**Kick-off: two-wheeled differential drive robot base**

University labs and serious hobbyists keep asking us for a ready-made indoor base on which to build their own robots. They want to add a computer, sensors and upper decks, not motors and wiring. We expect to sell 200 a year.

What it must do:
- Carry 13.6 kg, with the load's centre up to 80 mm above the load surface. We can tell customers where to place it.
- Offer a load surface no more than 185 mm above the floor, which customers can drill with hand tools. It must take our existing upper decks, which stand on 10 mm posts on a 254 mm square.
- Stay within 400 x 400 mm, 225 mm high and 7 kg, battery included.
- Turn round in a passage 600 mm wide.
- Drive fully loaded at 0.15 m/s or more on hard floor and short carpet, up 1 in 12 ramps and over 5 mm door sills.
- Detect obstacles all round, glass included, out to 2.5 m, and detect a downward step ahead before the drive wheels reach it.
- Report distance travelled in steps of 1 mm or finer.
- Run on 12 V for three hours at an average of 20 W, with 1 A at 12 V available to the customer's computer. It must charge without removing the battery.
- Have a hand-operated stop that works even if the software has hung.
- Allow a drive or battery to be changed with hand tools.

Build cost should stay under $450.

We are a small firm with lathes, mills, a router, printers and a welding bench. Local suppliers do mouldings, castings, sheet work, coating, circuit boards and standard parts.

The designer's answer:

**Where the weight sits**

The load is 13.6 kg, or 133 N. I allow 5.7 kg for the base, so 189 N stands on the floor. The axle's position decides most of the layout. With the axle in the middle and a caster at each end, the base would turn in the least space. But a rigid frame on four supports lifts its drive wheels when a caster climbs a 5 mm sill. Three supports always stay down, so I put the axle 63 mm ahead of the deck's middle and one swivel caster 111 mm behind it.

The corners of the control shelf behind the deck then swing widest, 270 mm from the middle of the axle. That makes a 541 mm circle, inside the 600 mm passage.

The price is a small area for the load. I ask for its centre within 30 mm of a point 15 mm ahead of the deck's middle, and I work with 100 mm of height, not 80. The combined centre is then about 220 mm up: (133 x 265 + 56 x 115) / 189. Even with the caster swung to its worst side I estimate 30 mm to the nearest tipping line, about 8 degrees. A 1 in 12 ramp is 4.8 degrees. Downhill it uses up 18 of the 30 mm, so braking above 0.5 m/s² can tip the base forward.

**Wheels that fit under a low deck**

A 200 mm wheel under a flat deck would put the load surface above 210 mm. A 100 mm wheel needs a grip of 0.48 to climb a 5 mm sill, against 0.38 for a 152 mm one. I take a stock 152 x 35 mm semi-pneumatic wheel. With 7 mm above the tyre and a 6 mm deck, the load surface is at 165 mm.

With the load on its mark, each drive wheel carries about 70 N. Climbing the sill takes 70 N x 27 mm = 1.9 N m. With the load at the edge of its area, a wheel carries about 90 N and needs 2.4 N m for a moment. The ramp with carpet drag needs about 25 N in all, or 1 N m per wheel. I rate each drive at 2.26 N m continuous and 4.5 N m peak. At 25 rpm the base runs at 0.2 m/s.

I buy a flat parallel-shaft gearmotor, 155 to 1. The motor sits above the axle line, and the output shaft has a rear stub for an encoder. There the encoder sees true wheel motion, after the gears' backlash. It has 500 lines, so 2,000 counts over a 478 mm circumference give 0.24 mm per count. The shaft is rated for 100 N overhung. A 1 in 12 cross slope adds about 13 N to the 90. Less the wheel's own weight, that is right at the rating, so this is the drive's tightest number. Nothing is left for a knock at a sill, so it needs a stronger shaft or a smaller load area.

Each gearmotor hangs from a bracket of 3 mm 5052 aluminium, laser-cut and folded. At 400 brackets a year, a casting's tool would cost more than it saves. Two dowels square each bracket to the deck, so the wheels run parallel without adjustment. A turned 6061 hub joins shaft and wheel. It clamps on the D shaft and drives the wheel through three M4 screws in steel sleeves, because plastic under a screw head creeps and loosens.

**A deck that customers can drill**

Aluminium plate would be stiffer, but ABS drills cleanly by hand and insulates whatever is screwed to it. A moulded deck would need a tool of perhaps $20,000, or $100 on each base in the first year. I rout it from 6 mm sheet, 305 mm square, with the four post holes.

An M5 screw at 2.5 N m clamps with about 2,500 N. Under a 10 mm washer that is 45 MPa, more than ABS can bear, so the twelve M5 screws through the deck clamp steel sleeves. A rear corner post stands 100 mm from the nearest caster screw. At 33 N, a 100 mm strip of deck bends about 2.7 mm there, and more as it creeps. The tray, 3 mm lower, backs the deck up nearer the middle. It must reach under the posts if the upper decks can't bear the sag. Leads and battery lie close below, so customers need a drilling map and a depth stop, still to be made.

**Seeing walls, glass and steps**

A scanning laser looks through glass, costs a large share of the budget and is shadowed by the deck posts. I use ultrasonic rangers: eight level ones at 45 degrees round the deck's edge, and three at the front that look down, 30 degrees from plumb. Their beams' middles meet the floor at least 140 mm ahead of the axle. Fired in turn, at about 18 ms each for 3 m, all eleven take 0.2 s, in which the base travels 40 mm. That leaves about 100 mm to stop. But a hard floor may still answer from straight below, 68 mm ahead of the axle. That would leave under 30 mm, so the three that look down must look further ahead.

The rangers stand on folded 2.5 mm aluminium brackets in two forms, which share one leg and one circuit board.

**Battery, controls and leads**

Three hours at 20 W is 60 Wh. A 12 V 7 Ah lead-acid battery holds 84 Wh nominal. Drained in three hours it gives about 65, and aged to 80% only 52. Lithium would save over a kilogram but costs more, and the 7 kg limit doesn't require it.

The battery lies on its side under the deck, where its 2.2 kg keeps the base steady. Its cradle ends 82 mm above the floor and the caster's wheel sweeps at 76 mm, so the two can overlap in plan. A 2.5 mm aluminium tray carries battery and controller, and continues behind the deck as a shelf. Switch, fuse, charge jack and host connector face up from it, which keeps them off the customer's load surface. A load overhanging the rear edge would cover a stop button there, so the button faces right from a tab folded down at the shelf's end, its middle 52 mm below the load surface. The shelf's lip reaches 189.5 mm behind the deck's middle, the button 179.5 and the rear ranger 172.6, so the lip meets a wall square behind it first. A wall 26 to 38 degrees aslant on the right meets the button's rim up to 3 mm before lip or deck, and may so stop the base. A guard must prevent that.

The tray lies under the drive brackets' flanges. Two 3 mm shims keep it level at the caster, and four turned pillars 57.5 mm long bring the bought caster down to the floor.

The stop button feeds two relay coils directly. When it opens, each motor is cut from its bridge and shorted, whatever the processor does. The host outlet gives 1.5 A at 12 V. The charge jack feeds the battery through the 5 A fuse, with the main switch on or off.

The motor and encoder leads rise through a grommet over each drive, and their spare length lies on the deck. That keeps the slack off the tyres, but takes up deck space to a height of 38 mm. Ranger cables run under the deck, most of them in clips, and no cable crosses a moving joint.

**Putting it together**

Sleeves, dowels and rangers go into the deck first. Each drive then goes up onto its dowels and takes its two outer screws. The tray slides in from the rear over the motors onto the same dowels. Clinched nuts and the tapped pillars let every M5 screw through the deck be driven from above. Pillars, caster, leads and wheels follow, and the battery last. The battery drops out on four M4 screws. Changing a drive takes longer: battery, caster and wheel come off, the leads are unplugged and the tray slides out to the rear before the drive can come down off its dowels.

**Check against the brief**

- Load 13.6 kg: within the ratings on a level floor, but with nothing to spare on a cross slope until the shafts are stronger or the load area smaller; the sag at the posts is to be tested.
- Load surface: height met, 165 mm against 185, in ABS. The 10 mm holes on the 254 mm square give 10 mm posts no play, so they must be opened to a sliding fit.
- Size: met, 345 wide, 362 long and 203 mm high over the loose leads, within 400 x 400 x 225.
- Mass: 5.7 kg allowed, but the parts add up to about 6.1, still under 7; to be weighed.
- Turning: met, 541 mm of 600.
- Speed: met, 0.2 m/s at rated load, against 0.15.
- Ramp and sill: the torque suffices, but missed until skids catch a base that tips; tipping and grip are to be tested.
- Sensing to 2.5 m, glass and steps: steps behind are missed; the rest is to be tested.
- Distance: met, 0.24 mm against 1.
- Three hours: just enough when new by estimate, about 65 Wh against 60, but missed at 80% capacity. A larger battery must be found, and tested when aged.
- Computer supply and charging in place: met, 1.5 A against 1 and a panel jack.
- Stop: the relays act without the processor but don't hold the base on a ramp; to be tested.
- Drive and battery changes: met with hand tools, though a drive means taking the tray out.
- Cost: not costed; every part has to be priced before release. Bought drives, folded sheet, a routed deck, lead-acid and ultrasonics serve it.

Some weak spots remain. The shorted motors slow the base to a creep on a ramp but don't park it. It needs a chock for each drive wheel, and a manual that warns not to leave it on a ramp without them. Nothing looks for steps behind, so that need is missed. A downward ranger at each end of the shelf must halt the base before its caster reaches an edge, which adds 36 ms to each round. Their brackets, clear of the stop button, their ports and cables, and the distance that the base needs to stop have to be worked out. At the front and sides the rangers themselves stick out furthest, so bumpers must shield them. By my estimate, still to be tested, a full load about 70 mm off the middle toward a rear corner can tip the base, and nothing catches it, so that need is missed too. Skids near the four corners must catch the base, also when a stop on a downhill ramp tips it forward. Their place beside tyres and rangers, their mounts and their clearance over sills and ramps have to be worked out.

The model that follows doesn't have the rear rangers, skids, chocks, bumpers, button guard or the other changes called for above yet. We can't release the base until all are in it, and they and the stop button are tested.

design.py (build123d, millimetres) builds the pieces and their assembly, and ends with product, the parts list, where each made piece names the folder of its shop programs. Its other words: bodies: what moves as one, the first standing still; joins: how the copies of a body hold; joints: a tree, each at 0 in the pose drawn; rolls: how it runs on the floor; cables: drawn only; order: each copy with the way it comes from, and how far; show: about six seconds of the product at work; along: threaded on before the wire is fixed; in_place: wound, tied or threaded where it sits; carries: the load of its use; yearly: how many are made in a year; spec: the ratings, loads, sizes and flows of such a product; drives: what moves each axis; tools: tool points with their payload. Part 1 of 2:

FILE: design.py
"""Two-wheeled differential drive robot base with eleven ultrasonic rangers. The front is -y."""
import functools
import math

from build123d import *


# Deck
DECK, DECK_T, DECK_TOP = 305, 6, 165
UNDER = DECK_TOP - DECK_T
POST_PITCH, POST_HOLE = 254, 10
AXLE_Y, WHEEL_X = -63, 134
DRIVE_SCREW_X, DRIVE_SCREW_PITCH = (57, 85), 60
SLEEVE_D, SLEEVE_BORE, PLASTIC_PRESS = 8, 5.3, 0.1  # steel sleeves take the M5 screws' clamp off the deck
PIN_D, PIN_L, PIN_IN, PIN_X, PIN_PRESS, PIN_PLAY, PIN_SLOT = 4, 10, 4.5, 70, 0.05, 0.2, 6  # two ISO 2338 dowels square each drive
LEAD_X, GROMMET_HOLE, GROMMET_BORE = 83, 11, 8
CHANNEL_L, CHANNEL_W, CHANNEL_DEEP, CHANNEL_ANGLE = 36, 3, 2.5, 50  # way for the front ranger's cable
CLEAR = {2: 2.2, 2.5: 2.7, 3: 3.4, 4: 4.5, 5: 5.5}  # clearance holes
CLINCH = {4: (5.4, 7.9), 5: (6.4, 8.7)}  # hole and body of self-clinching nuts
CSK_D, TAP_CORE = 6.8, {2: 1.6, 4: 3.3, 5: 4.2}  # countersink for ISO 10642 M3; tap drills

# Wheel: a stock 6 in semi-pneumatic one with a 1/2 in bore
TYRE_R, TYRE_HALF, TYRE_SHOULDER, TYRE_WALL_R = 76, 17.5, 8, 52
TREAD_DEEP, TREAD_PITCHES, TREAD_DRAFT, BLOCK_L, BLOCK_W, BLOCK_H = 2, 24, 14, 20, 17, 11
BLOCK_ROWS = [(68, 0, 0), (67, 8, 5), (62, 14, 15)]  # radius, z and lean of each row's diamond, where it starts in the carcass
AIR_R0, AIR_R1, AIR_HALF, AIR_FILLET = 50, 67, 11.5, 6  # air chamber
RIM_R, RIM_HALF, RIM_WALL, SEAT_R = 47, 15.5, 3, 44
RIBS, RIB_T, RIB_H, RIB_R0, DRAFT, RIM_LEAN, RIM_BLEND = 6, 2, 6, 22, 1.5, 0.5, 1
HUB_D, HUB_FLANGE_D, HUB_FLANGE_T, HUB_PILOT, HUB_PCD, HUB_L = 24, 40, 6, 12.7, 30, 20
HUB_SPIGOT, HUB_TOP, HUB_SCREW_ANGLES, WHEEL_SLEEVE_D = HUB_PILOT - 0.2, HUB_L + RIM_WALL - 0.5, (60, 180, 300), 7
SLIT_W, SLIT_PAST, CLAMP_X, CLAMP_Z, CLAMP_SEAT, CLAMP_POCKET = 1.6, 8, 7.5, 7, 4.5, 8  # the hub's clamp
AXLE_Z = TYRE_R

# Motor bracket. Drive frame: origin on the axle at the inside of the web, z outward, y up.
WEB_X, BRACKET_T, BRACKET_R = 108.5, 3, 3
WEB_BELOW, CHEEK_L, CHEEK_TOP = 28, 17.5, 75
FLANGE_L, FLANGE_W, FLANGE_LEAD_HOLE = 56.5, 75, 16
WEB_TOP = UNDER - AXLE_Z - BRACKET_T - BRACKET_R
CHEEK_W, CHEEK_MID = WEB_BELOW + CHEEK_TOP, (CHEEK_TOP - WEB_BELOW) / 2

# Gearmotor: a stock flat one, with a D shaft and a rear stub for the encoder
CASE_W, CASE_BELOW, CASE_ABOVE, CASE_CORNER, COVER_T, COVER_EDGE, SEAM = 70, 24, 54, 6, 5, 1.5, 0.4
CASE_H, BOSS_D, BOSS_H, CASE_THREAD = 23, 18, 3, 9
SHAFT_D, SHAFT_PLAY, SHAFT_TAIL, FLAT_DEEP = 8, 0.02, 42, 1
MOTOR_UP, MOTOR_D, MOTOR_L = 36, 36, 50
MOTOR_BELL, MOTOR_TAG_PITCH, MOTOR_TAG_L = 4, 22, 6
ENCODER_W, ENCODER_TAIL, ENCODER_H = 30, 26.1, 18.3  # HEDS-5500
ENCODER_PCD, ENCODER_WALL, ENCODER_BARB, ENCODER_BASE_T, CODE_HUB_D, CODE_SCREW_Z = 19.05, 1.4, 0.4, 2, 14, -11.5  # two M2.5 under its body
EDGE, PRESS = 0.3, 0.03  # lead-in chamfers; the grip of plugs

CASE_SCREWS = [(s * (CASE_W / 2 - CASE_CORNER), y) for s in (1, -1) for y in (CASE_CORNER - CASE_BELOW, CASE_ABOVE - CASE_CORNER)]
ENCODER_SCREWS = [(0, s * ENCODER_PCD / 2) for s in (1, -1)]
COVER_Z = -CASE_H - COVER_T
HUB_Z = WHEEL_X - WEB_X - RIM_WALL / 2 - HUB_L
SHAFT_END = HUB_Z + HUB_L

# Rangers. Bracket frame: origin between its screws, looking along +y.
RANGER_T, RANGER_R, RANGER_SCREW_PITCH, RANGER_CABLE_HOLE, PLUG_HOLE = 2.5, 2.5, 16.5, 6.5, 7
CABLE_BUSH_BORE, CABLE_BUSH_HEAD, DECK_CABLE_HOLE = 4.7, 8, 7.3
FOOT_W, FOOT_FULL, FOOT_MID, FOOT_TIP, FOOT_BACK = 39, 17, (16, 3), 7, 11
UPRIGHT_FOOT, UPRIGHT_BEND, FLOOR_FOOT, FLOOR_BEND = 18, 90, 24, 150
LEG_L, LEG_STEP, BOARD_UP = 21.5, 2, 11.5
BOARD_L, BOARD_W, PCB_T, SPACER_L = 45, 21, 1.6, 6
BOARD_HOLES = [(19.5, 7.5), (-19.5, -7.5)]
CAN_D, CAN_H, CAN_PITCH, CAN_MESH_D, CAN_PIN_PITCH, CAN_PIN_HOLE = 16, 12, 23.5, 12.5, 10, 1
RANGER_SOCKET_Y = -6
RANGER_RING = 130
UPRIGHTS = [(0, -RANGER_RING, 180), (0, RANGER_RING, 0),  # x, y, heading: front, rear, then each side from front to rear
            *[(s * x, y, -s * a) for s in (1, -1) for x, y, a in ((61, -123, 135), (RANGER_RING, -65, 90), (119, 56, 45))]]
FLOOR_RANGERS = [(0, -105), (90, -114), (-90, -114)]

# Caster
CASTER_Y, CASTER_HOLES = 111, (54, 25)
CASTER_H, CASTER_PLATE, CASTER_T, CASTER_R, CASTER_W, TRAIL = 96, (70, 42), 2, 38, 24, 28
PILLAR_D, PILLAR_THREAD, PILLAR_DRILL, SHIM_W = 12, 11, 14, 15

# Tray, battery and controller, under the deck
TRAY_T, TRAY_R, TRAY_NOSE, TRAY_HALF, TRAY_STEP, TRAY_BACK = 2.5, 2.5, 76, 97, -20, 144
WINDOW_HALF, WINDOW_FRONT, WINDOW_BACK = 36, -26, 89
CONSOLE_Z, CONSOLE_L, BUMPER_Z = 136, 33, 92  # shelf for the controls behind the deck, and the foot of its lip
SWITCH_X, SWITCH_HOLE = 80, (19.2, 12.9)
STOP_TAB, STOP_DOWN, STOP_AHEAD, STOP_HOLE = (26, 33), 18, 3, 16.2  # tab folded down at the shelf's right end
FUSE_X, CHARGE_X, HOST_X, UNIT_HOLE = 56, 34, -46, 12.2
BEHIND, UNIT_TAG_L, UNIT_TAG_PITCH = {"switch": 11, "fuse": 22, "stop": 22, "charge": 14, "host": 12}, 6, 7  # depth of each control behind its panel
BATTERY, BATTERY_Y, BATTERY_TAB_X, BATTERY_TAB_PITCH = (151, 94, 65), 31, 62, 41  # 12 V 7 Ah case on its side
TAB, TAB_OUT, RECEPTACLE = (6.35, 0.8, 4.8), 5.6, (18, 4, 7)  # 4.8 mm quick-connect
PAD, PAD_X, PAD_SQUEEZED = (20, 80, 6), 55, 4
CRADLE_T, CRADLE_R, CRADLE_PLAY, CRADLE_W, CRADLE_LIP, CRADLE_LIP_W, CRADLE_EAR = 2.5, 2.5, 1, 70, 12, 56, 16
CRADLE_SCREW_X, CRADLE_SCREW_PITCH, CRADLE_WINDOW, STANDOFF_HOLE, STANDOFF_L = 88, 50, (100, 44), 4.2, 8
CONTROLLER, CONTROLLER_HOLES = (108, 70), (84, 60)
TRAY_TOP = UNDER - BRACKET_T
TRAY_UNDER = TRAY_TOP - TRAY_T
PILLAR_L = TRAY_UNDER - CASTER_H
BATTERY_Z = TRAY_UNDER - PAD_SQUEEZED - BATTERY[2]
RISER_L, BUMPER_L = TRAY_UNDER - 2 * TRAY_R - CONSOLE_Z, CONSOLE_Z - TRAY_T - TRAY_R - BUMPER_Z
CONSOLE_Y = TRAY_BACK + 2 * TRAY_R + TRAY_T + CONSOLE_L / 2
STOP_Y, STOP_Z = CONSOLE_Y - STOP_AHEAD, CONSOLE_Z - TRAY_T - TRAY_R - STOP_DOWN
CRADLE_END = BATTERY[2] + PAD_SQUEEZED - CRADLE_T - 2 * CRADLE_R

# JST sockets: pins, pitch, length, width, height, pin hole, height with its plug
JST = {"SH": (4, 1, 6, 2.9, 4.25, 0, 6.5), "PH": (4, 2, 9.9, 4.5, 6, 0.75, 8), "XH": (2, 2.5, 7.4, 5.75, 7, 1, 10), "VH": (2, 3.96, 7.9, 8.5, 9.4, 1.7, 16),
       "PH2": (2, 2, 5.9, 4.5, 6, 0.75, 8), "XH6": (6, 2.5, 17.4, 5.75, 7, 0.95, 10)}
RANGER_PORTS = [(x, -30) for x in (-5, -25, 25, 5, -15, 15)] + [(x, 30) for x in (0, -20, -10, 20, 10)]
PORT_OF = (0, 6, 1, 7, 8, 2, 9, 10, 3, 4, 5)  # the port of each ranger
MOTOR_PORTS, ENCODER_PORTS = [(-47, 21.5), (47, 21.5)], [(-31, 30), (31, 30)]
POWER_PORT, STOP_PORT, HOST_PORT = (-6, 20), (-15, 22), (21.5, 22)

# Cable clips under the deck
CLIP, CLIP_BASE, CLIP_WAY = (8, 8, 3.7), 0.8, (5.5, 2.2)
SIDE_CLIP, REAR_CLIP, FLOOR_CLIP = (116.5, -40), (104, 15), (62, -107)
SUPPLY_LANE, STOP_LANE, HOST_LANE, LANE_CLIP_Y = 28.5, 15, -28.5, (-6, 64)  # over the battery
CLIPS = [(0, BATTERY_Y, 0), *[(s * x, y, turn) for s in (1, -1) for x, y, turn in ((*SIDE_CLIP, 0), (*REAR_CLIP, 0), (*FLOOR_CLIP, 90))],
         *[(x, y, 0) for x in (SUPPLY_LANE, STOP_LANE, HOST_LANE) for y in LANE_CLIP_Y]]
CLIP_Z = UNDER - CLIP_BASE - CLIP_WAY[1] / 2

DRIVE_SCREWS = [(s * x, AXLE_Y + t * DRIVE_SCREW_PITCH / 2) for x in DRIVE_SCREW_X for s in (1, -1) for t in (-1, 1)]
TRAY_SCREWS, FLANGE_SCREWS = DRIVE_SCREWS[:4], DRIVE_SCREWS[4:]
DOWELS = [(s * PIN_X, AXLE_Y + t * DRIVE_SCREW_PITCH / 2) for s in (1, -1) for t in (-1, 1)]
CASTER_SCREWS = [(s * CASTER_HOLES[0] / 2, CASTER_Y + t * CASTER_HOLES[1] / 2) for s in (1, -1) for t in (-1, 1)]
CRADLE_SCREWS = [(s * CRADLE_SCREW_X, BATTERY_Y + t * CRADLE_SCREW_PITCH / 2) for s in (1, -1) for t in (-1, 1)]
STANDOFFS = [(s * CONTROLLER_HOLES[0] / 2, AXLE_Y + t * CONTROLLER_HOLES[1] / 2) for s in (1, -1) for t in (-1, 1)]
UPRIGHT_AT = [Location((x, y, DECK_TOP), (0, 0, a)) for x, y, a in UPRIGHTS]
FLOOR_AT = [Location((x, y, UNDER), (180, 0, 0)) for x, y in FLOOR_RANGERS]
UPRIGHT_SCREWS = [tuple((at * Pos(s * RANGER_SCREW_PITCH / 2, 0)).position)[:2] for at in UPRIGHT_AT for s in (1, -1)]
FLOOR_SCREWS = [(x + s * RANGER_SCREW_PITCH / 2, y) for x, y in FLOOR_RANGERS for s in (1, -1)]
ON = (Align.CENTER, Align.CENTER, Align.MIN)
HANG = (Align.CENTER, Align.CENTER, Align.MAX)
FROM_Y = (Align.CENTER, Align.MIN)


# ---------------------------------------------------------------- sketches that several pieces use

def half_section(*points):
    """A closed outline of (radius, z) points, to revolve about z."""
    with BuildSketch(Plane.XZ) as section:
        with BuildLine():
            Polyline(*points, close=True)
        make_face()
    return section.sketch


def fold(flat, at, width, t, r, angle):
    """A bend that starts at y = at on the plane flat: its section, its axis, and the plane of the flange after it."""
    with BuildSketch(Plane(flat.from_local_coords((0, at, t / 2)), flat.x_dir, flat.y_dir)) as section:
        Rectangle(width, t)
    z = t + r if angle > 0 else -r
    axis = Axis(flat.from_local_coords((0, at, z)), flat.x_dir * math.copysign(1, angle))
    return section.sketch, axis, Plane(flat.location * Pos(0, at, z) * Rot(angle, 0, 0) * Pos(0, 0, -z))


def shaft_section(play=0):
    """The gearmotor's D shaft; its flat faces +y."""
    with BuildSketch() as section:
        Circle((SHAFT_D - play) / 2)
        with Locations((0, (SHAFT_D - play) / 2 - FLAT_DEEP)):
            Rectangle(SHAFT_D, SHAFT_D, align=FROM_Y, mode=Mode.SUBTRACT)
    return section.sketch


# ---------------------------------------------------------------- deck

def make_deck():
    """z = 0 is the underside."""
    with BuildPart() as deck:
        Box(DECK, DECK, DECK_T, align=ON)
        with GridLocations(POST_PITCH, POST_PITCH, 2, 2):
            Hole(POST_HOLE / 2)
        with Locations(*DRIVE_SCREWS, *CASTER_SCREWS):
            Hole((SLEEVE_D - PLASTIC_PRESS) / 2)
        with Locations(*DOWELS):
            Cylinder((PIN_D - PIN_PRESS) / 2, PIN_IN, align=ON, mode=Mode.SUBTRACT)
        with Locations((LEAD_X, AXLE_Y), (-LEAD_X, AXLE_Y)):
            Hole(GROMMET_HOLE / 2)
        with Locations(*[(x, y) for x, y, _ in UPRIGHTS]):
            Hole(DECK_CABLE_HOLE / 2)
        with Locations(*FLOOR_SCREWS):
            Hole(CLEAR[3] / 2)
        with Locations(*[Location((x, y, 0), (180, 0, 0)) for x, y in UPRIGHT_SCREWS]):  # heads flush over the tyres
            CounterSinkHole(CLEAR[3] / 2, CSK_D / 2, counter_sink_angle=90)
        with BuildSketch():
            with Locations(Location(UPRIGHTS[0][:2], CHANNEL_ANGLE)):
                SlotCenterPoint((CHANNEL_L / 2, 0), (0, 0), CHANNEL_W)
        extrude(amount=CHANNEL_DEEP, mode=Mode.SUBTRACT)
    return deck.part


# ---------------------------------------------------------------- wheel

def crown(radius, half_width, shoulder):
    with BuildSketch(Plane.XZ) as section:
        Circle(radius)
        with Locations((TYRE_WALL_R, 0)):
            Rectangle(radius, half_width, align=Align.MIN, mode=Mode.INTERSECT)
        fillet(section.vertices().group_by(Axis.Y)[-1].sort_by(Axis.X)[-1], shoulder)
    return section.sketch


@functools.cache
def make_tyre():
    """Hollow, and cured in one piece."""
    pitch, bead = 360 / TREAD_PITCHES, RIM_HALF - RIM_WALL
    with BuildPart() as blocks:
        for row, (r, z, lean) in enumerate(BLOCK_ROWS):
            with BuildSketch(Plane(Rot(0, 0, pitch * (1 + row % 2 / 2)) * Pos(r, 0, z) * Rot(0, -lean, 0) * Plane.YZ.location)):
                Polygon((BLOCK_L / 2, 0), (0, BLOCK_W / 2), (-BLOCK_L / 2, 0), (0, -BLOCK_W / 2), align=None)
            extrude(amount=BLOCK_H, taper=TREAD_DRAFT)
        revolve(crown(TYRE_R, TYRE_HALF - 0.5, TYRE_SHOULDER - TREAD_DEEP), Axis.Z, mode=Mode.INTERSECT)
    with BuildPart() as tyre:
        revolve(crown(TYRE_R - TREAD_DEEP, TYRE_HALF, TYRE_SHOULDER), Axis.Z)
        revolve(half_section((TYRE_WALL_R, 0), (TYRE_WALL_R, TYRE_HALF), (RIM_R, RIM_HALF), (RIM_R, bead + RIM_LEAN), (SEAT_R + RIM_BLEND, bead + RIM_LEAN / 3),
                             (SEAT_R, bead - RIM_BLEND), (SEAT_R, 0)), Axis.Z)
        with PolarLocations(0, TREAD_PITCHES):
            add(blocks.part)
        mirror(about=Plane.XY)
        with BuildSketch(Plane.XZ):
            with Locations(((AIR_R0 + AIR_R1) / 2, 0)):
                RectangleRounded(AIR_R1 - AIR_R0, 2 * AIR_HALF, AIR_FILLET)
        revolve(axis=Axis.Z, mode=Mode.SUBTRACT)
    return tyre.part


@functools.cache
def make_rim():
    """+z is the outer side; it is ordered with the three holes in its web."""
    web, lean, bead = RIM_WALL / 2, math.tan(math.radians(DRAFT)), RIM_HALF - RIM_WALL
    well = SEAT_R - RIM_WALL
    side = [(HUB_PILOT / 2, web), (well - lean * (RIM_HALF - web), web), (well, RIM_HALF), (RIM_R, RIM_HALF), (RIM_R, bead + RIM_LEAN), (SEAT_R, bead)]
    with BuildPart() as rim:
        with BuildSketch(Plane.XZ) as section:
            Polygon(*[(r, -z) for r, z in side], *side[::-1], align=None)
            fillet([v for v in section.vertices() if well - 1 < v.X < SEAT_R + 0.1], RIM_BLEND)
        revolve(axis=Axis.Z)
        with BuildSketch(Plane.XY.offset(-web)):
            with PolarLocations((RIB_R0 + well + 1) / 2, RIBS, HUB_SCREW_ANGLES[0]):
                Rectangle(well + 1 - RIB_R0, RIB_T)
        extrude(amount=-RIB_H, taper=DRAFT)
        on_rib = lambda p: abs(math.remainder(math.degrees(math.atan2(p.Y, p.X)) - HUB_SCREW_ANGLES[0], 360 / RIBS)) < 5 and math.hypot(p.X, p.Y) > RIB_R0 - 1
        fillet([e for e in rim.edges(Select.LAST) if on_rib(e.center()) and e.center().Z > 0.1 - web - RIB_H], 0.7 * RIM_BLEND)
        with PolarLocations(HUB_PCD / 2, 3, HUB_SCREW_ANGLES[0]):
            Hole((WHEEL_SLEEVE_D - PLASTIC_PRESS) / 2)
    return rim.part


def make_hub():
    """Wheel adapter: its D bore stops on the end of the shaft's flat, and a screw across the slit draws it shut"""
    neck = HUB_L - HUB_FLANGE_T
    with BuildPart() as hub:
        Cylinder(HUB_D / 2, neck, align=ON)
        with Locations((0, 0, neck)):
            Cylinder(HUB_FLANGE_D / 2, HUB_FLANGE_T, align=ON)
        Cylinder(HUB_SPIGOT / 2, HUB_TOP, align=ON)
        chamfer(hub.edges().group_by(Axis.Z)[0] + hub.edges().group_by(Axis.Z)[-1], EDGE)
        chamfer([e for e in hub.edges().filter_by(GeomType.CIRCLE) if e.radius > HUB_FLANGE_D / 2 - 0.1], EDGE)
        extrude(shaft_section(), HUB_TOP, mode=Mode.SUBTRACT)
        Cone(SHAFT_D / 2 + EDGE, 0, SHAFT_D / 2 + EDGE, align=ON, mode=Mode.SUBTRACT)
        with Locations((0, 0, neck)), PolarLocations(HUB_PCD / 2, 3, HUB_SCREW_ANGLES[0]):
            Cylinder(2, HUB_FLANGE_T, align=ON, mode=Mode.SUBTRACT)  # M4
        with Locations(Location((CLAMP_X, 0, CLAMP_Z), (-90, 0, 0))):
            Cylinder(2, HUB_D, align=HANG, mode=Mode.SUBTRACT)  # M4
            Cylinder(CLEAR[4] / 2, HUB_D, align=ON, mode=Mode.SUBTRACT)
            with Locations((0, 0, CLAMP_SEAT)):
                Cylinder(CLAMP_POCKET / 2, HUB_D, align=ON, mode=Mode.SUBTRACT)
        with Locations((-SLIT_PAST, 0)):
            Box(HUB_FLANGE_D, SLIT_W, HUB_TOP, align=(Align.MIN, Align.CENTER, Align.MIN), mode=Mode.SUBTRACT)
    return hub.part


# ---------------------------------------------------------------- drive

def web_outline():
    with BuildSketch() as web:
        with Locations((0, -WEB_BELOW)):
            Rectangle(CASE_W, WEB_BELOW + WEB_TOP, align=FROM_Y)
        Circle(BOSS_D / 2 + 0.15, mode=Mode.SUBTRACT)
    return web.sketch


def flange_outline():
    with BuildSketch() as flange:
        Polygon((CASE_W / 2, 0), (FLANGE_W / 2, 5), (FLANGE_W / 2, FLANGE_L), (-FLANGE_W / 2, FLANGE_L), (-FLANGE_W / 2, 5), (-CASE_W / 2, 0), align=None)
        fillet(flange.vertices().group_by(Axis.Y)[-1], 4)
        edge = WEB_X - BRACKET_R
        for x, d in zip(DRIVE_SCREW_X, (CLEAR[5], CLINCH[5][0])):
            with Locations((0, edge - x)), GridLocations(DRIVE_SCREW_PITCH, 0, 2, 1):
                Circle(d / 2, mode=Mode.SUBTRACT)
        with Locations((DRIVE_SCREW_PITCH / 2, edge - PIN_X)):
            Circle((PIN_D + PIN_PLAY) / 2, mode=Mode.SUBTRACT)
        with Locations((-DRIVE_SCREW_PITCH / 2, edge - PIN_X)):
            SlotOverall(PIN_SLOT, PIN_D + PIN_PLAY, mode=Mode.SUBTRACT)
        with Locations((0, edge - LEAD_X)):
            Circle(FLANGE_LEAD_HOLE / 2, mode=Mode.SUBTRACT)
    return flange.sketch


def tab_outline(width, length, corner=2):
    """A plain flange, from y = 0 outward."""
    with BuildSketch() as tab:
        Rectangle(width, length, align=FROM_Y)
        fillet(tab.vertices().group_by(Axis.Y)[-1], corner)
    return tab.sketch


def cheek_outline():
    return tab_outline(CHEEK_W, CHEEK_L, 1.5)


def make_motor_bracket():
    """Web on z = 0, with the top flange and two stiffening cheeks folded toward -z."""
    with BuildPart() as bracket:
        extrude(web_outline(), BRACKET_T)
        section, axis, plane = fold(Plane.XY, WEB_TOP, CASE_W, BRACKET_T, BRACKET_R, -90)
        revolve(section, axis, 90)
        extrude(plane * flange_outline(), BRACKET_T, dir=plane.z_dir)
        for turn in (90, -90):
            section, axis, plane = fold(Plane(Location((0, CHEEK_MID), turn)), CASE_W / 2, CHEEK_W, BRACKET_T, BRACKET_R, -90)
            revolve(section, axis, 90)
            extrude(plane * cheek_outline(), BRACKET_T, dir=plane.z_dir)
        with Locations(*[(x, y, BRACKET_T) for x, y in CASE_SCREWS]):
            CounterSinkHole(CLEAR[3] / 2, CSK_D / 2, BRACKET_T, counter_sink_angle=90)
    return bracket.part


# ---------------------------------------------------------------- rangers

def foot_outline(length, cable_hole):
    with BuildSketch() as foot:
        with BuildLine():
            for s in (1, -1):
                ThreePointArc((s * FOOT_W / 2, FOOT_FULL), (s * FOOT_MID[0], FOOT_MID[1]), (s * FOOT_TIP, -FOOT_BACK))
            Line((FOOT_TIP, -FOOT_BACK), (-FOOT_TIP, -FOOT_BACK))
            Polyline((FOOT_W / 2, FOOT_FULL), (FOOT_W / 2, length), (-FOOT_W / 2, length), (-FOOT_W / 2, FOOT_FULL))
        make_face()
        fillet(foot.vertices().group_by(Axis.Y)[0], 4)
        with GridLocations(RANGER_SCREW_PITCH, 0, 2, 1):
            Circle(CLEAR[3] / 2, mode=Mode.SUBTRACT)
        if cable_hole:
            Circle(RANGER_CABLE_HOLE / 2, mode=Mode.SUBTRACT)
    return foot.sketch


def leg_outline():
    side = [(FOOT_W / 2, 0), (FOOT_W / 2, LEG_STEP - 1), (BOARD_L / 2, LEG_STEP + 1), (BOARD_L / 2, LEG_L)]
    with BuildSketch() as leg:
        Polygon(*side, *[(-x, y) for x, y in side[::-1]], align=None)
        fillet(leg.vertices().group_by(Axis.Y)[-1], 1.5)
    return leg.sketch


def ranger_fold(length, angle):
    return fold(Plane.XY, length, FOOT_W, RANGER_T, RANGER_R, angle)


def ranger_bracket(length, angle, cable_hole):
    section, axis, leg = ranger_fold(length, angle)
    with BuildPart() as bracket:
        extrude(foot_outline(length, cable_hole), RANGER_T, dir=(0, 0, 1))
        revolve(section, axis, angle)
        extrude(leg * leg_outline(), RANGER_T, dir=leg.z_dir)
        with Locations(*[leg.location * Pos(x, BOARD_UP + y) for x, y in BOARD_HOLES]):
            Cylinder(1, RANGER_T, align=ON, mode=Mode.SUBTRACT)  # M2
        with Locations(leg.location * Pos(0, BOARD_UP + RANGER_SOCKET_Y)):
            Cylinder(PLUG_HOLE / 2, RANGER_T, align=ON, mode=Mode.SUBTRACT)
    return bracket.part


def make_upright_bracket():
    return ranger_bracket(UPRIGHT_FOOT, UPRIGHT_BEND, True)


def make_floor_bracket():
    return ranger_bracket(FLOOR_FOOT, FLOOR_BEND, False)


def make_ranger_board():
    """The cans stand on the underside; the small parts face the bracket."""
    with BuildPart() as board:
        Box(BOARD_L, BOARD_W, PCB_T, align=ON)
        with Locations(*BOARD_HOLES):
            Hole(CLEAR[2] / 2)
        with GridLocations(CAN_PITCH, CAN_PIN_PITCH, 2, 2):
            Hole(CAN_PIN_HOLE / 2)
    return board.part


# ---------------------------------------------------------------- under the deck

def tray_outline():
    nose_y = AXLE_Y - FLANGE_W / 2
    side = [(TRAY_NOSE, nose_y), (TRAY_NOSE, TRAY_STEP), (TRAY_HALF, TRAY_STEP + 8), (TRAY_HALF, TRAY_BACK)]
    with BuildSketch() as tray:
        Polygon(*side, *[(-x, y) for x, y in side[::-1]], align=None)
        fillet([v for v in tray.vertices() if v.Y < 0], 5)
        with Locations((0, WINDOW_FRONT)):
            RectangleRounded(2 * WINDOW_HALF, WINDOW_BACK - WINDOW_FRONT, 4, align=FROM_Y, mode=Mode.SUBTRACT)
        with Locations((0, AXLE_Y)):
            RectangleRounded(2 * WINDOW_HALF, CONTROLLER_HOLES[1] - 14, 4, mode=Mode.SUBTRACT)
        for spots, d in ((TRAY_SCREWS, CLINCH[5][0]), (CASTER_SCREWS, CLEAR[5]), (DOWELS, CLEAR[PIN_D]), (CRADLE_SCREWS, CLINCH[4][0]), (STANDOFFS, STANDOFF_HOLE)):
            with Locations(*spots):
                Circle(d / 2, mode=Mode.SUBTRACT)
    return tray.sketch


def console_outline():
    with BuildSketch() as console:
        Rectangle(2 * TRAY_HALF, CONSOLE_L, align=FROM_Y)
        with Locations((SWITCH_X, CONSOLE_L / 2)):
            Rectangle(*SWITCH_HOLE, mode=Mode.SUBTRACT)
        with Locations(*[(x, CONSOLE_L / 2) for x in (FUSE_X, CHARGE_X, HOST_X)]):
            Circle(UNIT_HOLE / 2, mode=Mode.SUBTRACT)
    return console.sketch


def stop_tab_outline():
    with BuildSketch() as tab:
        add(tab_outline(*STOP_TAB, 5))
        with Locations((0, STOP_DOWN)):
            Circle(STOP_HOLE / 2, mode=Mode.SUBTRACT)
    return tab.sketch


def tray_flanges():
    """Riser, shelf and bumper: where each bend starts on the face before it, its angle, and the flange."""
    with BuildSketch() as riser:
        Rectangle(2 * TRAY_HALF, RISER_L, align=FROM_Y)
    return [(TRAY_BACK, -90, riser.sketch), (RISER_L, 90, console_outline()), (CONSOLE_L, -90, tab_outline(2 * TRAY_HALF, BUMPER_L, 5))]


def make_tray():
    """Carries controller and battery cradle. Its shelf holds the stop button facing right and the other controls facing up, and its lip meets a wall square behind it low down, before button or ranger"""
    plane, flanges = Plane.XY, tray_flanges()
    with BuildPart() as tray:
        extrude(tray_outline(), TRAY_T, dir=(0, 0, 1))
        for at, angle, flange in flanges:
            section, axis, plane = fold(plane, at, 2 * TRAY_HALF, TRAY_T, TRAY_R, angle)
            revolve(section, axis, 90)
            extrude(plane * flange, TRAY_T, dir=plane.z_dir)
        shelf_end = Plane(Location((0, STOP_Y, CONSOLE_Z - TRAY_T - TRAY_UNDER), (0, 0, 90)))
        section, axis, plane = fold(shelf_end, TRAY_HALF, STOP_TAB[0], TRAY_T, TRAY_R, -90)
        revolve(section, axis, 90)
        extrude(plane * stop_tab_outline(), TRAY_T, dir=plane.z_dir)
    return tray.part


CRADLE_FLOOR = tuple(v + 2 * (CRADLE_PLAY - CRADLE_R) for v in BATTERY[:2])


def cradle_floor_outline():
    with BuildSketch() as floor:
        Rectangle(*CRADLE_FLOOR)
        chamfer(floor.vertices(), (CRADLE_FLOOR[1] - CRADLE_W) / 2)
        RectangleRounded(*CRADLE_WINDOW, 6, mode=Mode.SUBTRACT)
    return floor.sketch


def ear_outline():
    with BuildSketch() as ear:
        add(tab_outline(CRADLE_W, CRADLE_EAR, 4))
        with Locations((0, CRADLE_SCREW_X - CRADLE_FLOOR[0] / 2 - 2 * CRADLE_R - CRADLE_T)), GridLocations(CRADLE_SCREW_PITCH, 0, 2, 1):
            Circle(CLEAR[4] / 2, mode=Mode.SUBTRACT)
    return ear.sketch


def make_battery_cradle():
    """Drops out with the battery on four screws"""
    with BuildPart() as cradle:
        extrude(cradle_floor_outline(), CRADLE_T)
        for turn in (0, 180):
            section, axis, lip = fold(Plane(Rot(0, 0, turn)), CRADLE_FLOOR[1] / 2, CRADLE_LIP_W, CRADLE_T, CRADLE_R, 90)
            revolve(section, axis, 90)
            extrude(lip * tab_outline(CRADLE_LIP_W, CRADLE_LIP, 4), CRADLE_T, dir=lip.z_dir)
            section, axis, end = fold(Plane(Rot(0, 0, turn + 90)), CRADLE_FLOOR[0] / 2, CRADLE_W, CRADLE_T, CRADLE_R, 90)
            revolve(section, axis, 90)
            with BuildSketch(end):
                Rectangle(CRADLE_W, CRADLE_END, align=FROM_Y)
            extrude(amount=CRADLE_T)
            section, axis, ear = fold(end, CRADLE_END, CRADLE_W, CRADLE_T, CRADLE_R, -90)
            revolve(section, axis, 90)
            extrude(ear * ear_outline(), CRADLE_T, dir=ear.z_dir)
    return cradle.part


def shim_outline():
    with BuildSketch() as shim:
        SlotCenterToCenter(CASTER_HOLES[1], SHIM_W, rotation=90)
        with GridLocations(0, CASTER_HOLES[1], 1, 2):
            Circle(SLEEVE_D / 2 + 0.25, mode=Mode.SUBTRACT)
    return shim.sketch


def make_caster_shim():
    """As thick as the motor brackets, so that the tray lies level; two sleeves locate it"""
    with BuildPart() as shim:
        extrude(shim_outline(), BRACKET_T)
    return shim.part


def make_caster_pillar():
    """Tapped M5 at both ends"""
    point = TAP_CORE[5] / 2 / math.tan(math.radians(59))
    with BuildPart() as pillar:
        Cylinder(PILLAR_D / 2, PILLAR_L, align=ON)
        chamfer(pillar.edges().filter_by(GeomType.CIRCLE), EDGE)
        for z, way in ((0, 1), (PILLAR_L, -1)):
            hole = [(0, 0), (2.5, 0), (2.5, PILLAR_THREAD), (TAP_CORE[5] / 2, PILLAR_THREAD), (TAP_CORE[5] / 2, PILLAR_DRILL), (0, PILLAR_DRILL + point)]
            revolve(half_section(*[(r, z + way * h) for r, h in hole]), Axis.Z, mode=Mode.SUBTRACT)
    return pillar.part


def pins_of(kind):
    count, pitch = JST[kind][:2]
    return [((k - (count - 1) / 2) * pitch, 0) for k in range(count)]


def make_controller_board():
    """Two H-bridges with their stop relays, the microcontroller and the ports"""
    with BuildPart() as board:
        Box(*CONTROLLER, PCB_T, align=ON)
        with GridLocations(*CONTROLLER_HOLES, 2, 2):
            Hole(1.6)
        for kind, ports in (("XH", MOTOR_PORTS), ("PH", ENCODER_PORTS), ("VH", [POWER_PORT]), ("PH2", [STOP_PORT]), ("XH6", [HOST_PORT])):
            with Locations(*ports), Locations(*pins_of(kind)):
                Hole(JST[kind][5] / 2)
    return board.part


# ---------------------------------------------------------------- bought parts

def make_pan_screw(d, length):
    """ISO 7045"""
    head, high = {2: (4, 1.6), 2.5: (5, 2.1), 3: (5.6, 2.4), 4: (8, 3.1), 5: (9.5, 3.7)}[d]
    with BuildPart() as screw:
        Cylinder(head / 2, high, align=ON)
        fillet(screw.edges().sort_by(Axis.Z)[-1], 0.55 * high)
        Cylinder(d / 2, length, align=HANG)
        chamfer(screw.edges().sort_by(Axis.Z)[0], 0.12 * d)
        with Locations((0, 0, high)), PolarLocations(0, 2, 0, 180):
            Box(0.5 * head, 0.11 * head, high, mode=Mode.SUBTRACT)
    return screw.part


def make_countersunk_screw(length):
    """ISO 10642 M3"""
    with BuildPart() as screw:
        revolve(half_section((0, 0), (3.36, 0), (1.5, -1.86), (1.5, 0.3 - length), (1.2, -length), (0, -length)), Axis.Z)
        with BuildSketch():
            RegularPolygon(1, 6, major_radius=False)
        extrude(amount=-1.3, mode=Mode.SUBTRACT)
    return screw.part


def make_clamp_screw():
    """ISO 4762 M4 x 12"""
    with BuildPart() as screw:
        Cylinder(3.5, 4, align=ON)
        Cylinder(2, 12, align=HANG)
        chamfer([screw.edges().sort_by(Axis.Z)[k] for k in (0, -1)], 0.4)
        with BuildSketch(Plane.XY.offset(4)):
            RegularPolygon(1.5, 6, major_radius=False)
        extrude(amount=-2.2, mode=Mode.SUBTRACT)
    return screw.part


def make_set_screw(d, length):
    """ISO 4026"""
    with BuildPart() as screw:
        Cylinder(d / 2, length, align=HANG)
        chamfer(screw.edges().sort_by(Axis.Z)[0], 0.12 * d)
        with BuildSketch():
            RegularPolygon(d / 4, 6, major_radius=False)
        extrude(amount=-0.39 * length, mode=Mode.SUBTRACT)
    return screw.part


def make_nut(d, flats, hexagon, collar=0):
    """With a collar: ISO 10511"""
    with BuildPart() as nut:
        with BuildSketch():
            RegularPolygon(flats / 2, 6, major_radius=False)
        extrude(amount=hexagon)
        if collar:
            with Locations((0, 0, hexagon)):
                Cone(0.47 * flats, 0.4 * flats, collar, align=ON)
        Hole(d / 2)
    return nut.part


def make_ring(bore, outside, length):
    """Washers, spacers, sleeves and standoffs"""
    with BuildPart() as ring:
        Cylinder(outside / 2, length, align=ON)
        Hole(bore / 2)
    return ring.part


def make_clinch_nut(d):
    hole, body = CLINCH[d]
    with BuildPart() as nut:
        Cylinder(body / 2, 2, align=ON)
        Cylinder(hole / 2, 0.9, align=HANG)
        Hole(d / 2)
    return nut.part


def make_dowel():
    with BuildPart() as pin:
        Cylinder(PIN_D / 2, PIN_L, align=ON)
        chamfer(pin.edges().filter_by(GeomType.CIRCLE), 0.1 * PIN_D)
    return pin.part


def make_gearmotor_case():
    """Case and screwed cover."""
    with BuildPart() as case:
        with BuildSketch() as outline:
            with Locations((0, -CASE_BELOW)):
                RectangleRounded(CASE_W, CASE_BELOW + CASE_ABOVE, CASE_CORNER, align=FROM_Y)
        extrude(amount=COVER_Z)
        fillet(case.edges().group_by(Axis.Z)[0], COVER_EDGE)
        with BuildSketch(Plane.XY.offset(-CASE_H)):
            add(outline.sketch)
            add(offset(outline.sketch, -SEAM, mode=Mode.PRIVATE), mode=Mode.SUBTRACT)
        extrude(amount=SEAM, mode=Mode.SUBTRACT)
        Cylinder(BOSS_D / 2, BOSS_H, align=ON)
        chamfer(case.edges().sort_by(Axis.Z)[-1], EDGE)
        Hole(SHAFT_D / 2 + SHAFT_PLAY)
        with Locations(*[Location((x, y, COVER_Z), (180, 0, 0)) for x, y in CASE_SCREWS]):
            add(make_pan_screw(3, 6))
        with Locations(*CASE_SCREWS):
            Hole(1.5, CASE_THREAD)  # M3
        with Locations(*[(x, y, COVER_Z) for x, y in ENCODER_SCREWS]):
            Cylinder(1.25, COVER_T, align=ON, mode=Mode.SUBTRACT)  # M2.5
    return case.part


def make_gearmotor_can():
    """The motor, with its end bell and tags; its face is z = 0."""
    with BuildPart() as can:
        Cylinder(MOTOR_D / 2, MOTOR_L, align=HANG)
        fillet(can.edges().filter_by(GeomType.CIRCLE), 1)
        with BuildSketch(Plane.XY.offset(MOTOR_BELL - MOTOR_L)):
            Circle(MOTOR_D / 2)
            Circle(MOTOR_D / 2 - SEAM, mode=Mode.SUBTRACT)
        extrude(amount=SEAM, mode=Mode.SUBTRACT)
        with Locations((0, 0, -MOTOR_L)):
            Cylinder(5, 2.5, align=HANG)
            with GridLocations(0, MOTOR_TAG_PITCH, 1, 2):
                Box(2.9, 0.5, MOTOR_TAG_L, align=HANG)
    return can.part


def make_gearmotor_shaft():
    with BuildPart() as shaft:
        with Locations((0, 0, -SHAFT_TAIL)):
            Cylinder((SHAFT_D - SHAFT_PLAY) / 2, SHAFT_TAIL + SHAFT_END, align=ON)
        chamfer(shaft.edges().filter_by(GeomType.CIRCLE), 0.5)
        with Locations((0, (SHAFT_D - SHAFT_PLAY) / 2 - FLAT_DEEP, HUB_Z + EDGE)):
            Box(SHAFT_D, SHAFT_D, HUB_L, align=(Align.CENTER, Align.MIN, Align.MIN), mode=Mode.SUBTRACT)
    return shaft.part


def make_suppressor():
    """Disc capacitor whose legs lie between the motor's tags."""
    with BuildPart() as capacitor:
        Cylinder(0.3, MOTOR_TAG_PITCH - 0.5, rotation=(90, 0, 0))
        Cylinder(3, 2)
    return capacitor.part


def encoder_outline(inset=0):
    """Round about the shaft, with a square tail along +x."""
    with BuildSketch() as outline:
        Rectangle(ENCODER_TAIL - inset, ENCODER_W - 2 * inset, align=(Align.MIN, Align.CENTER))
        fillet(outline.vertices().group_by(Axis.X)[-1], 3 - inset)
        Circle(ENCODER_W / 2 - inset)
    return outline.sketch


def make_encoder_base():
    """It has the body's outline, so the body snaps over its lip one way only and can't turn"""
    lip = ENCODER_BASE_T / 2
    with BuildPart() as base:
        extrude(Pos(0, 0, -lip) * encoder_outline(ENCODER_WALL), -lip)
        chamfer(base.edges().group_by(Axis.Z)[0], ENCODER_BARB)
        extrude(encoder_outline(ENCODER_WALL + ENCODER_BARB), -lip)
        Hole(SHAFT_D / 2 + 1)
        with Locations(*ENCODER_SCREWS):
            Hole(CLEAR[2.5] / 2)
    return base.part


def make_encoder():
    """Body with its reader"""
    lip, wall = ENCODER_BASE_T / 2, ENCODER_WALL - 0.05
    with BuildPart() as housing:
        extrude(encoder_outline(), -ENCODER_H)
        fillet(housing.edges().group_by(Axis.Z)[0], 1.5)
        extrude(encoder_outline(wall + ENCODER_BARB), -lip, mode=Mode.SUBTRACT)
        extrude(Pos(0, 0, -lip) * encoder_outline(wall), -ENCODER_BASE_T, mode=Mode.SUBTRACT)
        with Locations((0, 0, -ENCODER_BASE_T)):
            Cylinder(ENCODER_W / 2 - wall - 0.15, ENCODER_H - 2 * ENCODER_BASE_T, align=HANG, mode=Mode.SUBTRACT)
        with Locations((11.5, 0, -8)), Locations((0, 0, 2), (0, 0, -2)):
            Box(5, 8, 2)
        with Locations((0, 0, CODE_SCREW_Z)):
            Cylinder(CLEAR[3] / 2, ENCODER_W, rotation=(0, -90, 0), align=ON, mode=Mode.SUBTRACT)  # for the key
    return housing.part


def make_code_wheel():
    with BuildPart() as wheel:
        with Locations((0, 0, -4.5)):
            Cylinder(CODE_HUB_D / 2, 10, align=HANG)
        with Locations((0, 0, -8)):
            Cylinder(12.5, 0.6)
        Hole(SHAFT_D / 2)
        with Locations((0, 0, CODE_SCREW_Z)):
            Cylinder(1.5, CODE_HUB_D, rotation=(0, -90, 0), align=ON, mode=Mode.SUBTRACT)  # M3
    return wheel.part


def make_transducer():
    """Open 40 kHz can behind a mesh; its back is z = 0."""
    with BuildPart() as can:
        Cylinder(CAN_D / 2, CAN_H, align=HANG)
        chamfer(can.edges().sort_by(Axis.Z)[0], 0.5)
        with Locations((0, 0, -CAN_H)):
            Cylinder(CAN_MESH_D / 2, 1, align=ON, mode=Mode.SUBTRACT)
        with GridLocations(0, CAN_PIN_PITCH, 1, 2):
            Cylinder(CAN_PIN_HOLE / 2 - 0.05, PCB_T + 1, align=ON)
    return can.part


def make_transducer_mesh():
    with BuildPart() as mesh:
        Cylinder(CAN_MESH_D / 2, 0.4, align=HANG)
    return mesh.part


def plug_section(kind, play):
    """The rib on one side keys the plug."""
    length, width = JST[kind][2:4]
    with BuildSketch() as section:
        Rectangle(length - 1.2 - play, width - 1.2 - play)
        with Locations((0, width / 2 - 0.6)):
            Rectangle(1.2 - play, 0.7 - play)
    return section.sketch


def make_socket(kind):
    length, width, high, hole = JST[kind][2:6]
    with BuildPart() as socket:
        Box(length, width, high, align=ON)
        extrude(Pos(0, 0, 1.5) * plug_section(kind, 0), high, mode=Mode.SUBTRACT)
        if hole:
            with Locations(*pins_of(kind)):
                Cylinder(hole / 2 - 0.05, PCB_T + 1.5, align=HANG)
    return socket.part


def make_plug(kind):
    length, width, high, _, mated = JST[kind][2:]
    with BuildPart() as plug:
        extrude(Pos(0, 0, 1.5) * plug_section(kind, -PRESS), high - 1.5)
        with Locations((0, 0, high)):
            Box(length - 0.8, width - 0.2, mated - high, align=ON)
    return plug.part


def make_grommet():
    bore, neck, lip = GROMMET_BORE / 2, GROMMET_HOLE / 2, GROMMET_HOLE / 2 + 1.2
    with BuildPart() as grommet:
        revolve(half_section((bore, -1.2), (neck, -1.2), (lip, 0), (neck, 0), (neck, DECK_T), (lip, DECK_T), (neck, DECK_T + 1.2), (bore, DECK_T + 1.2)), Axis.Z)
    return grommet.part


def make_cable_bush():
    """Slit, so that it goes on after the plug has passed"""
    bore, neck, head = CABLE_BUSH_BORE / 2, RANGER_CABLE_HOLE / 2, CABLE_BUSH_HEAD / 2
    with BuildPart() as bush:
        revolve(half_section((bore, -2.5), (neck - 0.2, -2.5), (neck + 0.3, 0), (neck, 0), (neck, RANGER_T), (head, RANGER_T), (head, RANGER_T + 1), (bore, RANGER_T + 1)), Axis.Z)
        with Locations((0, -neck)):
            Box(0.6, neck, 4 * RANGER_T, mode=Mode.SUBTRACT)
    return bush.part


def make_cable_clip():
    """Its way runs along y"""
    with BuildPart() as clip:
        Box(*CLIP, align=HANG)
        with Locations((0, 0, -CLIP_BASE)):
            Box(CLIP_WAY[0], CLIP[1], CLIP_WAY[1], align=HANG, mode=Mode.SUBTRACT)
            with Locations((CLIP[0] / 2, 0)):
                Box(CLIP[0], CLIP[1], 0.4, align=HANG, mode=Mode.SUBTRACT)
    return clip.part


def make_cable_tie():
    """Drawn tight round a drive's leads, it stops under the grommet"""
    with BuildPart() as tie:
        Cylinder(GROMMET_BORE / 2 + 0.2, 2.5, align=HANG)
        with Locations((0, GROMMET_BORE / 2 + 1.5)):
            Box(4, 3.4, 3.5, align=HANG)
        Hole(GROMMET_BORE / 2 - 0.8)
    return tie.part


def make_caster_plate():
    """Top plate with upper race, kingpin and lower race; its top is z = 0."""
    with BuildPart() as plate:
        with BuildSketch():
            RectangleRounded(*CASTER_PLATE, 5)
            with GridLocations(*CASTER_HOLES, 2, 2):
                Circle(3, mode=Mode.SUBTRACT)
        extrude(amount=-CASTER_T)
        revolve(half_section((0, -2), (19, -2), (19, -4), (4, -4), (4, -10.1), (12, -10.1), (12, -12), (5, -12), (3, -14), (0, -14)), Axis.Z)
        with Locations((0, 0, -5.6)), PolarLocations(15, 14):
            Sphere(2.35)
    return plate.part


def make_caster_fork():
    """Pressed fork with its axle bolt and nut; the wheel trails along +y."""
    top, axle, inside = -8, CASTER_R - CASTER_H, CASTER_W / 2 + 2
    with BuildPart() as fork:
        with BuildSketch(Plane.YZ) as side:
            Polygon((-14, top), (TRAIL - 7, axle - 7), (TRAIL + 9, axle - 7), (TRAIL + 9, axle + 8), (16, top), align=None)
            fillet(side.vertices().group_by(Axis.Y)[0], 6)
        extrude(amount=inside + CASTER_T, both=True)
        with Locations((0, 0, top - CASTER_T)):
            Box(2 * inside, 4 * CASTER_R, CASTER_H, align=HANG, mode=Mode.SUBTRACT)
        with Locations((0, 0, top)):
            Cylinder(21, CASTER_T, align=HANG)
            Cylinder(21, 3.5, align=ON)
            Cylinder(19.5, 3.5, align=ON, mode=Mode.SUBTRACT)
            Cylinder(4.1, 2 * CASTER_T, mode=Mode.SUBTRACT)
        with BuildSketch(Plane.YZ):
            with Locations((TRAIL, axle)):
                Circle(4)
        extrude(amount=inside, both=True)
        for x in (inside + CASTER_T, -inside - CASTER_T - 4):
            with BuildSketch(Plane.YZ.offset(x)):
                with Locations((TRAIL, axle)):
                    RegularPolygon(5, 6, major_radius=False)
            extrude(amount=4)
    return fork.part


def make_caster_wheel():
    with BuildPart() as wheel:
        Cylinder(CASTER_R, CASTER_W)
        fillet(wheel.edges().filter_by(GeomType.CIRCLE), 6)
        with Locations((0, 0, CASTER_W / 2), (0, 0, -CASTER_W / 2)):
            Cylinder(CASTER_R - 12, 10, mode=Mode.SUBTRACT)
        Cylinder(9, CASTER_W + 3.6)
        Hole(4.05)
    return wheel.part


def make_battery():
    """Its top faces the rear, and its tabs point along -x; plus is the upper one"""
    with BuildPart() as battery:
        Box(*BATTERY, align=ON)
        fillet(battery.edges(), 2.5)
        with Locations(*[(BATTERY_TAB_X, BATTERY[1] / 2 + TAB_OUT, BATTERY[2] / 2 + s * BATTERY_TAB_PITCH / 2) for s in (1, -1)]):
            Box(*TAB, align=(Align.MAX, Align.CENTER, Align.CENTER))
            with Locations((0, TAB[1] / 2)):
                Box(TAB[1], TAB_OUT + TAB[1] / 2, TAB[2], align=(Align.MIN, Align.MAX, Align.CENTER))
    return battery.part


def make_battery_plug():
    with BuildPart() as receptacle:
        Box(*RECEPTACLE, align=(Align.MAX, Align.CENTER, Align.CENTER))
        fillet(receptacle.edges().filter_by(Axis.X), 1.2)
        Box(TAB[0] + 1, TAB[1] - PRESS, TAB[2] - PRESS, align=(Align.MAX, Align.CENTER, Align.CENTER), mode=Mode.SUBTRACT)
    return receptacle.part


def make_battery_pad():
    with BuildPart() as pad:
        Box(*PAD, align=HANG)
    return pad.part


def make_main_switch():
    with BuildPart() as switch:
        Box(21, 15, 2, align=ON)
        Box(19, 12.7, BEHIND["switch"], align=HANG)
        with BuildSketch(Plane.XZ):
            Polygon((-8.3, 2), (8.3, 2), (8.3, 5), (0, 3), (-8.3, 3), align=None)
            Polygon((-9.5, -7), (9.5, -7), (10, -TRAY_T - 0.3), (10, -TRAY_T), (-10, -TRAY_T), (-10, -TRAY_T - 0.3), align=None)  # snap wings
        extrude(amount=5, both=True)
        with Locations((0, 0, -BEHIND["switch"])), GridLocations(UNIT_TAG_PITCH, 0, 2, 1):
            Box(0.8, 4.8, UNIT_TAG_L, align=HANG)
    return switch.part


TWO_TAGS = [(s * UNIT_TAG_PITCH / 2, 0) for s in (1, -1)]
HOST_TAGS = [(x, y) for x in (-2.6, 0, 2.6) for y in (-1.8, 1.8)]


def panel_unit(outline, thread, behind, tags=TWO_TAGS, tag_w=2.8):
    """A round unit for a panel hole: the outline in front of the panel, a threaded body and its tags."""
    with BuildPart() as unit:
        revolve(half_section(*outline, (thread / 2, 0), (thread / 2, -9), (thread / 2 - 1, -9), (thread / 2 - 1, -behind), (0, -behind)), Axis.Z)
        with Locations((0, 0, -behind)), Locations(*tags):
            Box(0.8, tag_w, UNIT_TAG_L, align=HANG)
    return unit.part


def make_fuse_holder():
    return panel_unit([(0, 10), (5.5, 10), (6, 3), (7.5, 3), (7.5, 0)], 12, BEHIND["fuse"])


def make_stop_button():
    return panel_unit([(0, 20), (9, 19), (14.5, 16), (14.5, 12), (6, 11), (6, 5), (10, 5), (10, 0)], 16, BEHIND["stop"])


def make_charge_jack():
    """For a 5.5 x 2.1 barrel plug, plus on the pin"""
    return panel_unit([(0, 0.5), (1, 0.5), (1, -7.5), (2.85, -7.5), (2.85, 2), (6.5, 2), (7, 1.5), (7, 0)], 12, BEHIND["charge"])


def make_host_connector():
    """For a six-pin GX12 plug; its rib keys the plug"""
    with BuildPart() as connector:
        add(panel_unit([(0, -1), (4.6, -1), (4.6, 7), (6, 7), (6, 2), (7.5, 2), (7.5, 0)], 12, BEHIND["host"], HOST_TAGS, 1.2))
        with Locations((0, 0, -1)):
            with Locations(*HOST_TAGS):
                Cylinder(0.5, 6, align=ON)
            with Locations((0, 4.6)):
                Cylinder(0.8, 8, align=ON)
    return connector.part


# ---------------------------------------------------------------- places

FLIP = Rot(180, 0, 0)
SIDES = (1, -1)  # the robot's left is +x
DRIVE_AT = [Plane((s * WEB_X, AXLE_Y, AXLE_Z), (0, s, 0), (s, 0, 0)).location for s in SIDES]
ENCODER_AT = [at * Location((0, 0, COVER_Z), (0, 0, turn)) for at, turn in zip(DRIVE_AT, (0, 180))]
MOTOR_AT = [at * Pos(0, MOTOR_UP, COVER_Z) for at in DRIVE_AT]
WHEEL_AT = [at * Pos(0, 0, WHEEL_X - WEB_X) for at in DRIVE_AT]
HUB_SCREW_AT = [at * Rot(0, 0, turn) * Pos(HUB_PCD / 2, 0, RIM_WALL / 2) for at in WHEEL_AT for turn in HUB_SCREW_ANGLES]
_board = Pos(0, BOARD_UP, -SPACER_L - PCB_T)
BOARD_AT = [at * ranger_fold(UPRIGHT_FOOT, UPRIGHT_BEND)[2].location * _board for at in UPRIGHT_AT] + [at * ranger_fold(FLOOR_FOOT, FLOOR_BEND)[2].location * _board for at in FLOOR_AT]
RECEIVER_AT, SENDER_AT = ([at * Pos(s * CAN_PITCH / 2, 0) for at in BOARD_AT] for s in SIDES)
TAB_AT = [Pos(BATTERY_TAB_X, BATTERY_Y + BATTERY[1] / 2 + TAB_OUT, BATTERY_Z + BATTERY[2] / 2 + s * BATTERY_TAB_PITCH / 2) for s in SIDES]
CONTROLLER_AT = Location((0, AXLE_Y, TRAY_TOP - STANDOFF_L), (0, 180, 0))
on_controller = lambda ports: [CONTROLLER_AT * Pos(x, y, PCB_T) for x, y in ports]
SIGNAL_AT = [at * Pos(0, RANGER_SOCKET_Y, PCB_T) for at in BOARD_AT] + on_controller(RANGER_PORTS)
POWER_AT, STOP_AT, HOST_AT = on_controller([POWER_PORT, STOP_PORT, HOST_PORT])
on_console = lambda x: Pos(x, CONSOLE_Y, CONSOLE_Z)
under_console = lambda x: on_console(x) * Pos(0, 0, -TRAY_T) * FLIP
STOP_BUTTON_AT = Location((-TRAY_HALF - TRAY_R - TRAY_T, STOP_Y, STOP_Z), (0, -90, 0))
CASTER_AT = Pos(0, CASTER_Y, CASTER_H)
WASHER_4, WASHER_5 = 0.8, 1

if __name__ == "__main__":
    bracket, case, motor, shaft, pin = make_motor_bracket(), make_gearmotor_case(), make_gearmotor_can(), make_gearmotor_shaft(), make_dowel()
    suppressor, encoder, code_wheel, set_screw = make_suppressor(), make_encoder(), make_code_wheel(), make_set_screw(3, 3)
    hub, rim, tyre, clamp_screw = make_hub(), make_rim(), make_tyre(), make_clamp_screw()
    upright, floor, board, can, mesh = make_upright_bracket(), make_floor_bracket(), make_ranger_board(), make_transducer(), make_transducer_mesh()
    shim, pillar, pad, grommet, clinch = make_caster_shim(), make_caster_pillar(), make_battery_pad(), make_grommet(), {d: make_clinch_nut(d) for d in CLINCH}
    pan = {size: make_pan_screw(*size) for size in ((2, 10), (2.5, 6), (3, 6), (3, 14), (4, 8), (4, 10), (5, 10), (5, 16), (5, 20))}
    sunk = {length: make_countersunk_screw(length) for length in (8, 14)}
    nut_3, nut_12 = make_nut(3, 5.5, 2.4, 1.6), make_nut(12, 15, 3)
    washer_4, washer_5 = make_ring(4.3, 9, WASHER_4), make_ring(5.3, 10, WASHER_5)
    spacer, standoff, wheel_sleeve = make_ring(2.2, 4, SPACER_L), make_ring(3, STANDOFF_HOLE, STANDOFF_L), make_ring(4.3, WHEEL_SLEEVE_D, RIM_WALL)
    deck_sleeve, caster_sleeve = make_ring(SLEEVE_BORE, SLEEVE_D, DECK_T), make_ring(SLEEVE_BORE, SLEEVE_D, DECK_T + BRACKET_T)
    socket, plug = {kind: make_socket(kind) for kind in JST}, {kind: make_plug(kind) for kind in JST}
    encoder_base, cable_bush, clip, tie, battery_plug = make_encoder_base(), make_cable_bush(), make_cable_clip(), make_cable_tie(), make_battery_plug()
    assembly = Compound(children=[
        Pos(0, 0, UNDER) * make_deck(),  # Deck-1
        *[Pos(x, y, UNDER) * deck_sleeve for x, y in DRIVE_SCREWS],  # Deck sleeve
        *[Pos(x, y, TRAY_TOP) * caster_sleeve for x, y in CASTER_SCREWS],  # Caster sleeve
        *[Pos(x, y, UNDER + PIN_IN - PIN_L) * pin for x, y in DOWELS],  # Dowel
        *[Pos(s * LEAD_X, AXLE_Y, UNDER) * grommet for s in SIDES],  # Grommet
        *[Pos(s * LEAD_X, AXLE_Y, UNDER - 1.2) * tie for s in SIDES],  # Cable tie
        *[Location((x, y, UNDER), (0, 0, turn)) * clip for x, y, turn in CLIPS],  # Cable clip
        *[at * bracket for at in DRIVE_AT],  # Motor bracket
        *[at * case for at in DRIVE_AT],  # Gearmotor case
        *[at * motor for at in MOTOR_AT],  # Gearmotor can
        *[at * shaft for at in DRIVE_AT],  # Gearmotor shaft
        *[at * Pos(0, 0, -MOTOR_L - MOTOR_TAG_L + 1.5) * suppressor for at in MOTOR_AT],  # Suppressor
        *[at * encoder_base for at in ENCODER_AT],  # Encoder base
        *[at * encoder for at in ENCODER_AT],  # Encoder
        *[at * code_wheel for at in ENCODER_AT],  # Code wheel
        *[at * Location(((SHAFT_PLAY - SHAFT_D) / 2 - 3, 0, CODE_SCREW_Z), (0, -90, 0)) * set_screw for at in ENCODER_AT],  # Code wheel screw
        *[at * Pos(x, y, BRACKET_T) * sunk[8] for at in DRIVE_AT for x, y in CASE_SCREWS],  # Case screw, thread lock
        *[at * Pos(x, y, -ENCODER_BASE_T) * FLIP * pan[2.5, 6] for at in ENCODER_AT for x, y in ENCODER_SCREWS],  # Encoder screw, nylon patch
        *[at * Pos(0, 0, HUB_Z) * hub for at in DRIVE_AT],  # Hub
        *[at * Location((CLAMP_X, CLAMP_SEAT, HUB_Z + CLAMP_Z), (-90, 0, 0)) * clamp_screw for at in DRIVE_AT],  # Clamp screw, thread lock
        *[at * rim for at in WHEEL_AT],  # Rim
        *[at * tyre for at in WHEEL_AT],  # Tyre
        *[at * FLIP * wheel_sleeve for at in HUB_SCREW_AT],  # Wheel sleeve
        *[at * washer_4 for at in HUB_SCREW_AT],  # Wheel washer
        *[at * Pos(0, 0, WASHER_4) * pan[4, 10] for at in HUB_SCREW_AT],  # Wheel screw, thread lock
        *[Pos(x, y, DECK_TOP) * washer_5 for x, y in DRIVE_SCREWS + CASTER_SCREWS],  # Deck washer
        *[Pos(x, y, DECK_TOP + WASHER_5) * pan[5, 16] for x, y in DRIVE_SCREWS],  # Deck screw, nylon patch
        *[Pos(x, y, DECK_TOP + WASHER_5) * pan[5, 20] for x, y in CASTER_SCREWS],  # Pillar screw, nylon patch
        *[Pos(x, y, z) * FLIP * clinch[5] for spots, z in ((TRAY_SCREWS, TRAY_UNDER), (FLANGE_SCREWS, TRAY_TOP)) for x, y in spots],  # Deck nut
        *[at * upright for at in UPRIGHT_AT],  # Upright bracket
        *[at * cable_bush for at in UPRIGHT_AT],  # Cable bush
        *[at * floor for at in FLOOR_AT],  # Floor bracket
        *[at * board for at in BOARD_AT],  # Ranger board
        *[at * can for at in SENDER_AT],  # Sender
        *[at * Pos(0, 0, 1 - CAN_H) * mesh for at in SENDER_AT],  # Sender mesh
        *[at * can for at in RECEIVER_AT],  # Receiver
        *[at * Pos(0, 0, 1 - CAN_H) * mesh for at in RECEIVER_AT],  # Receiver mesh
        *[at * Pos(x, y, PCB_T) * spacer for at in BOARD_AT for x, y in BOARD_HOLES],  # Ranger spacer
        *[at * Pos(x, y) * FLIP * pan[2, 10] for at in BOARD_AT for x, y in BOARD_HOLES],  # Ranger screw, nylon patch
        *[Pos(x, y, UNDER) * FLIP * sunk[14] for x, y in UPRIGHT_SCREWS],  # Upright screw
        *[Pos(x, y, DECK_TOP) * pan[3, 14] for x, y in FLOOR_SCREWS],  # Floor bracket screw
        *[at * Pos(s * RANGER_SCREW_PITCH / 2, 0, RANGER_T) * nut_3 for at in UPRIGHT_AT + FLOOR_AT for s in SIDES],  # Bracket nut
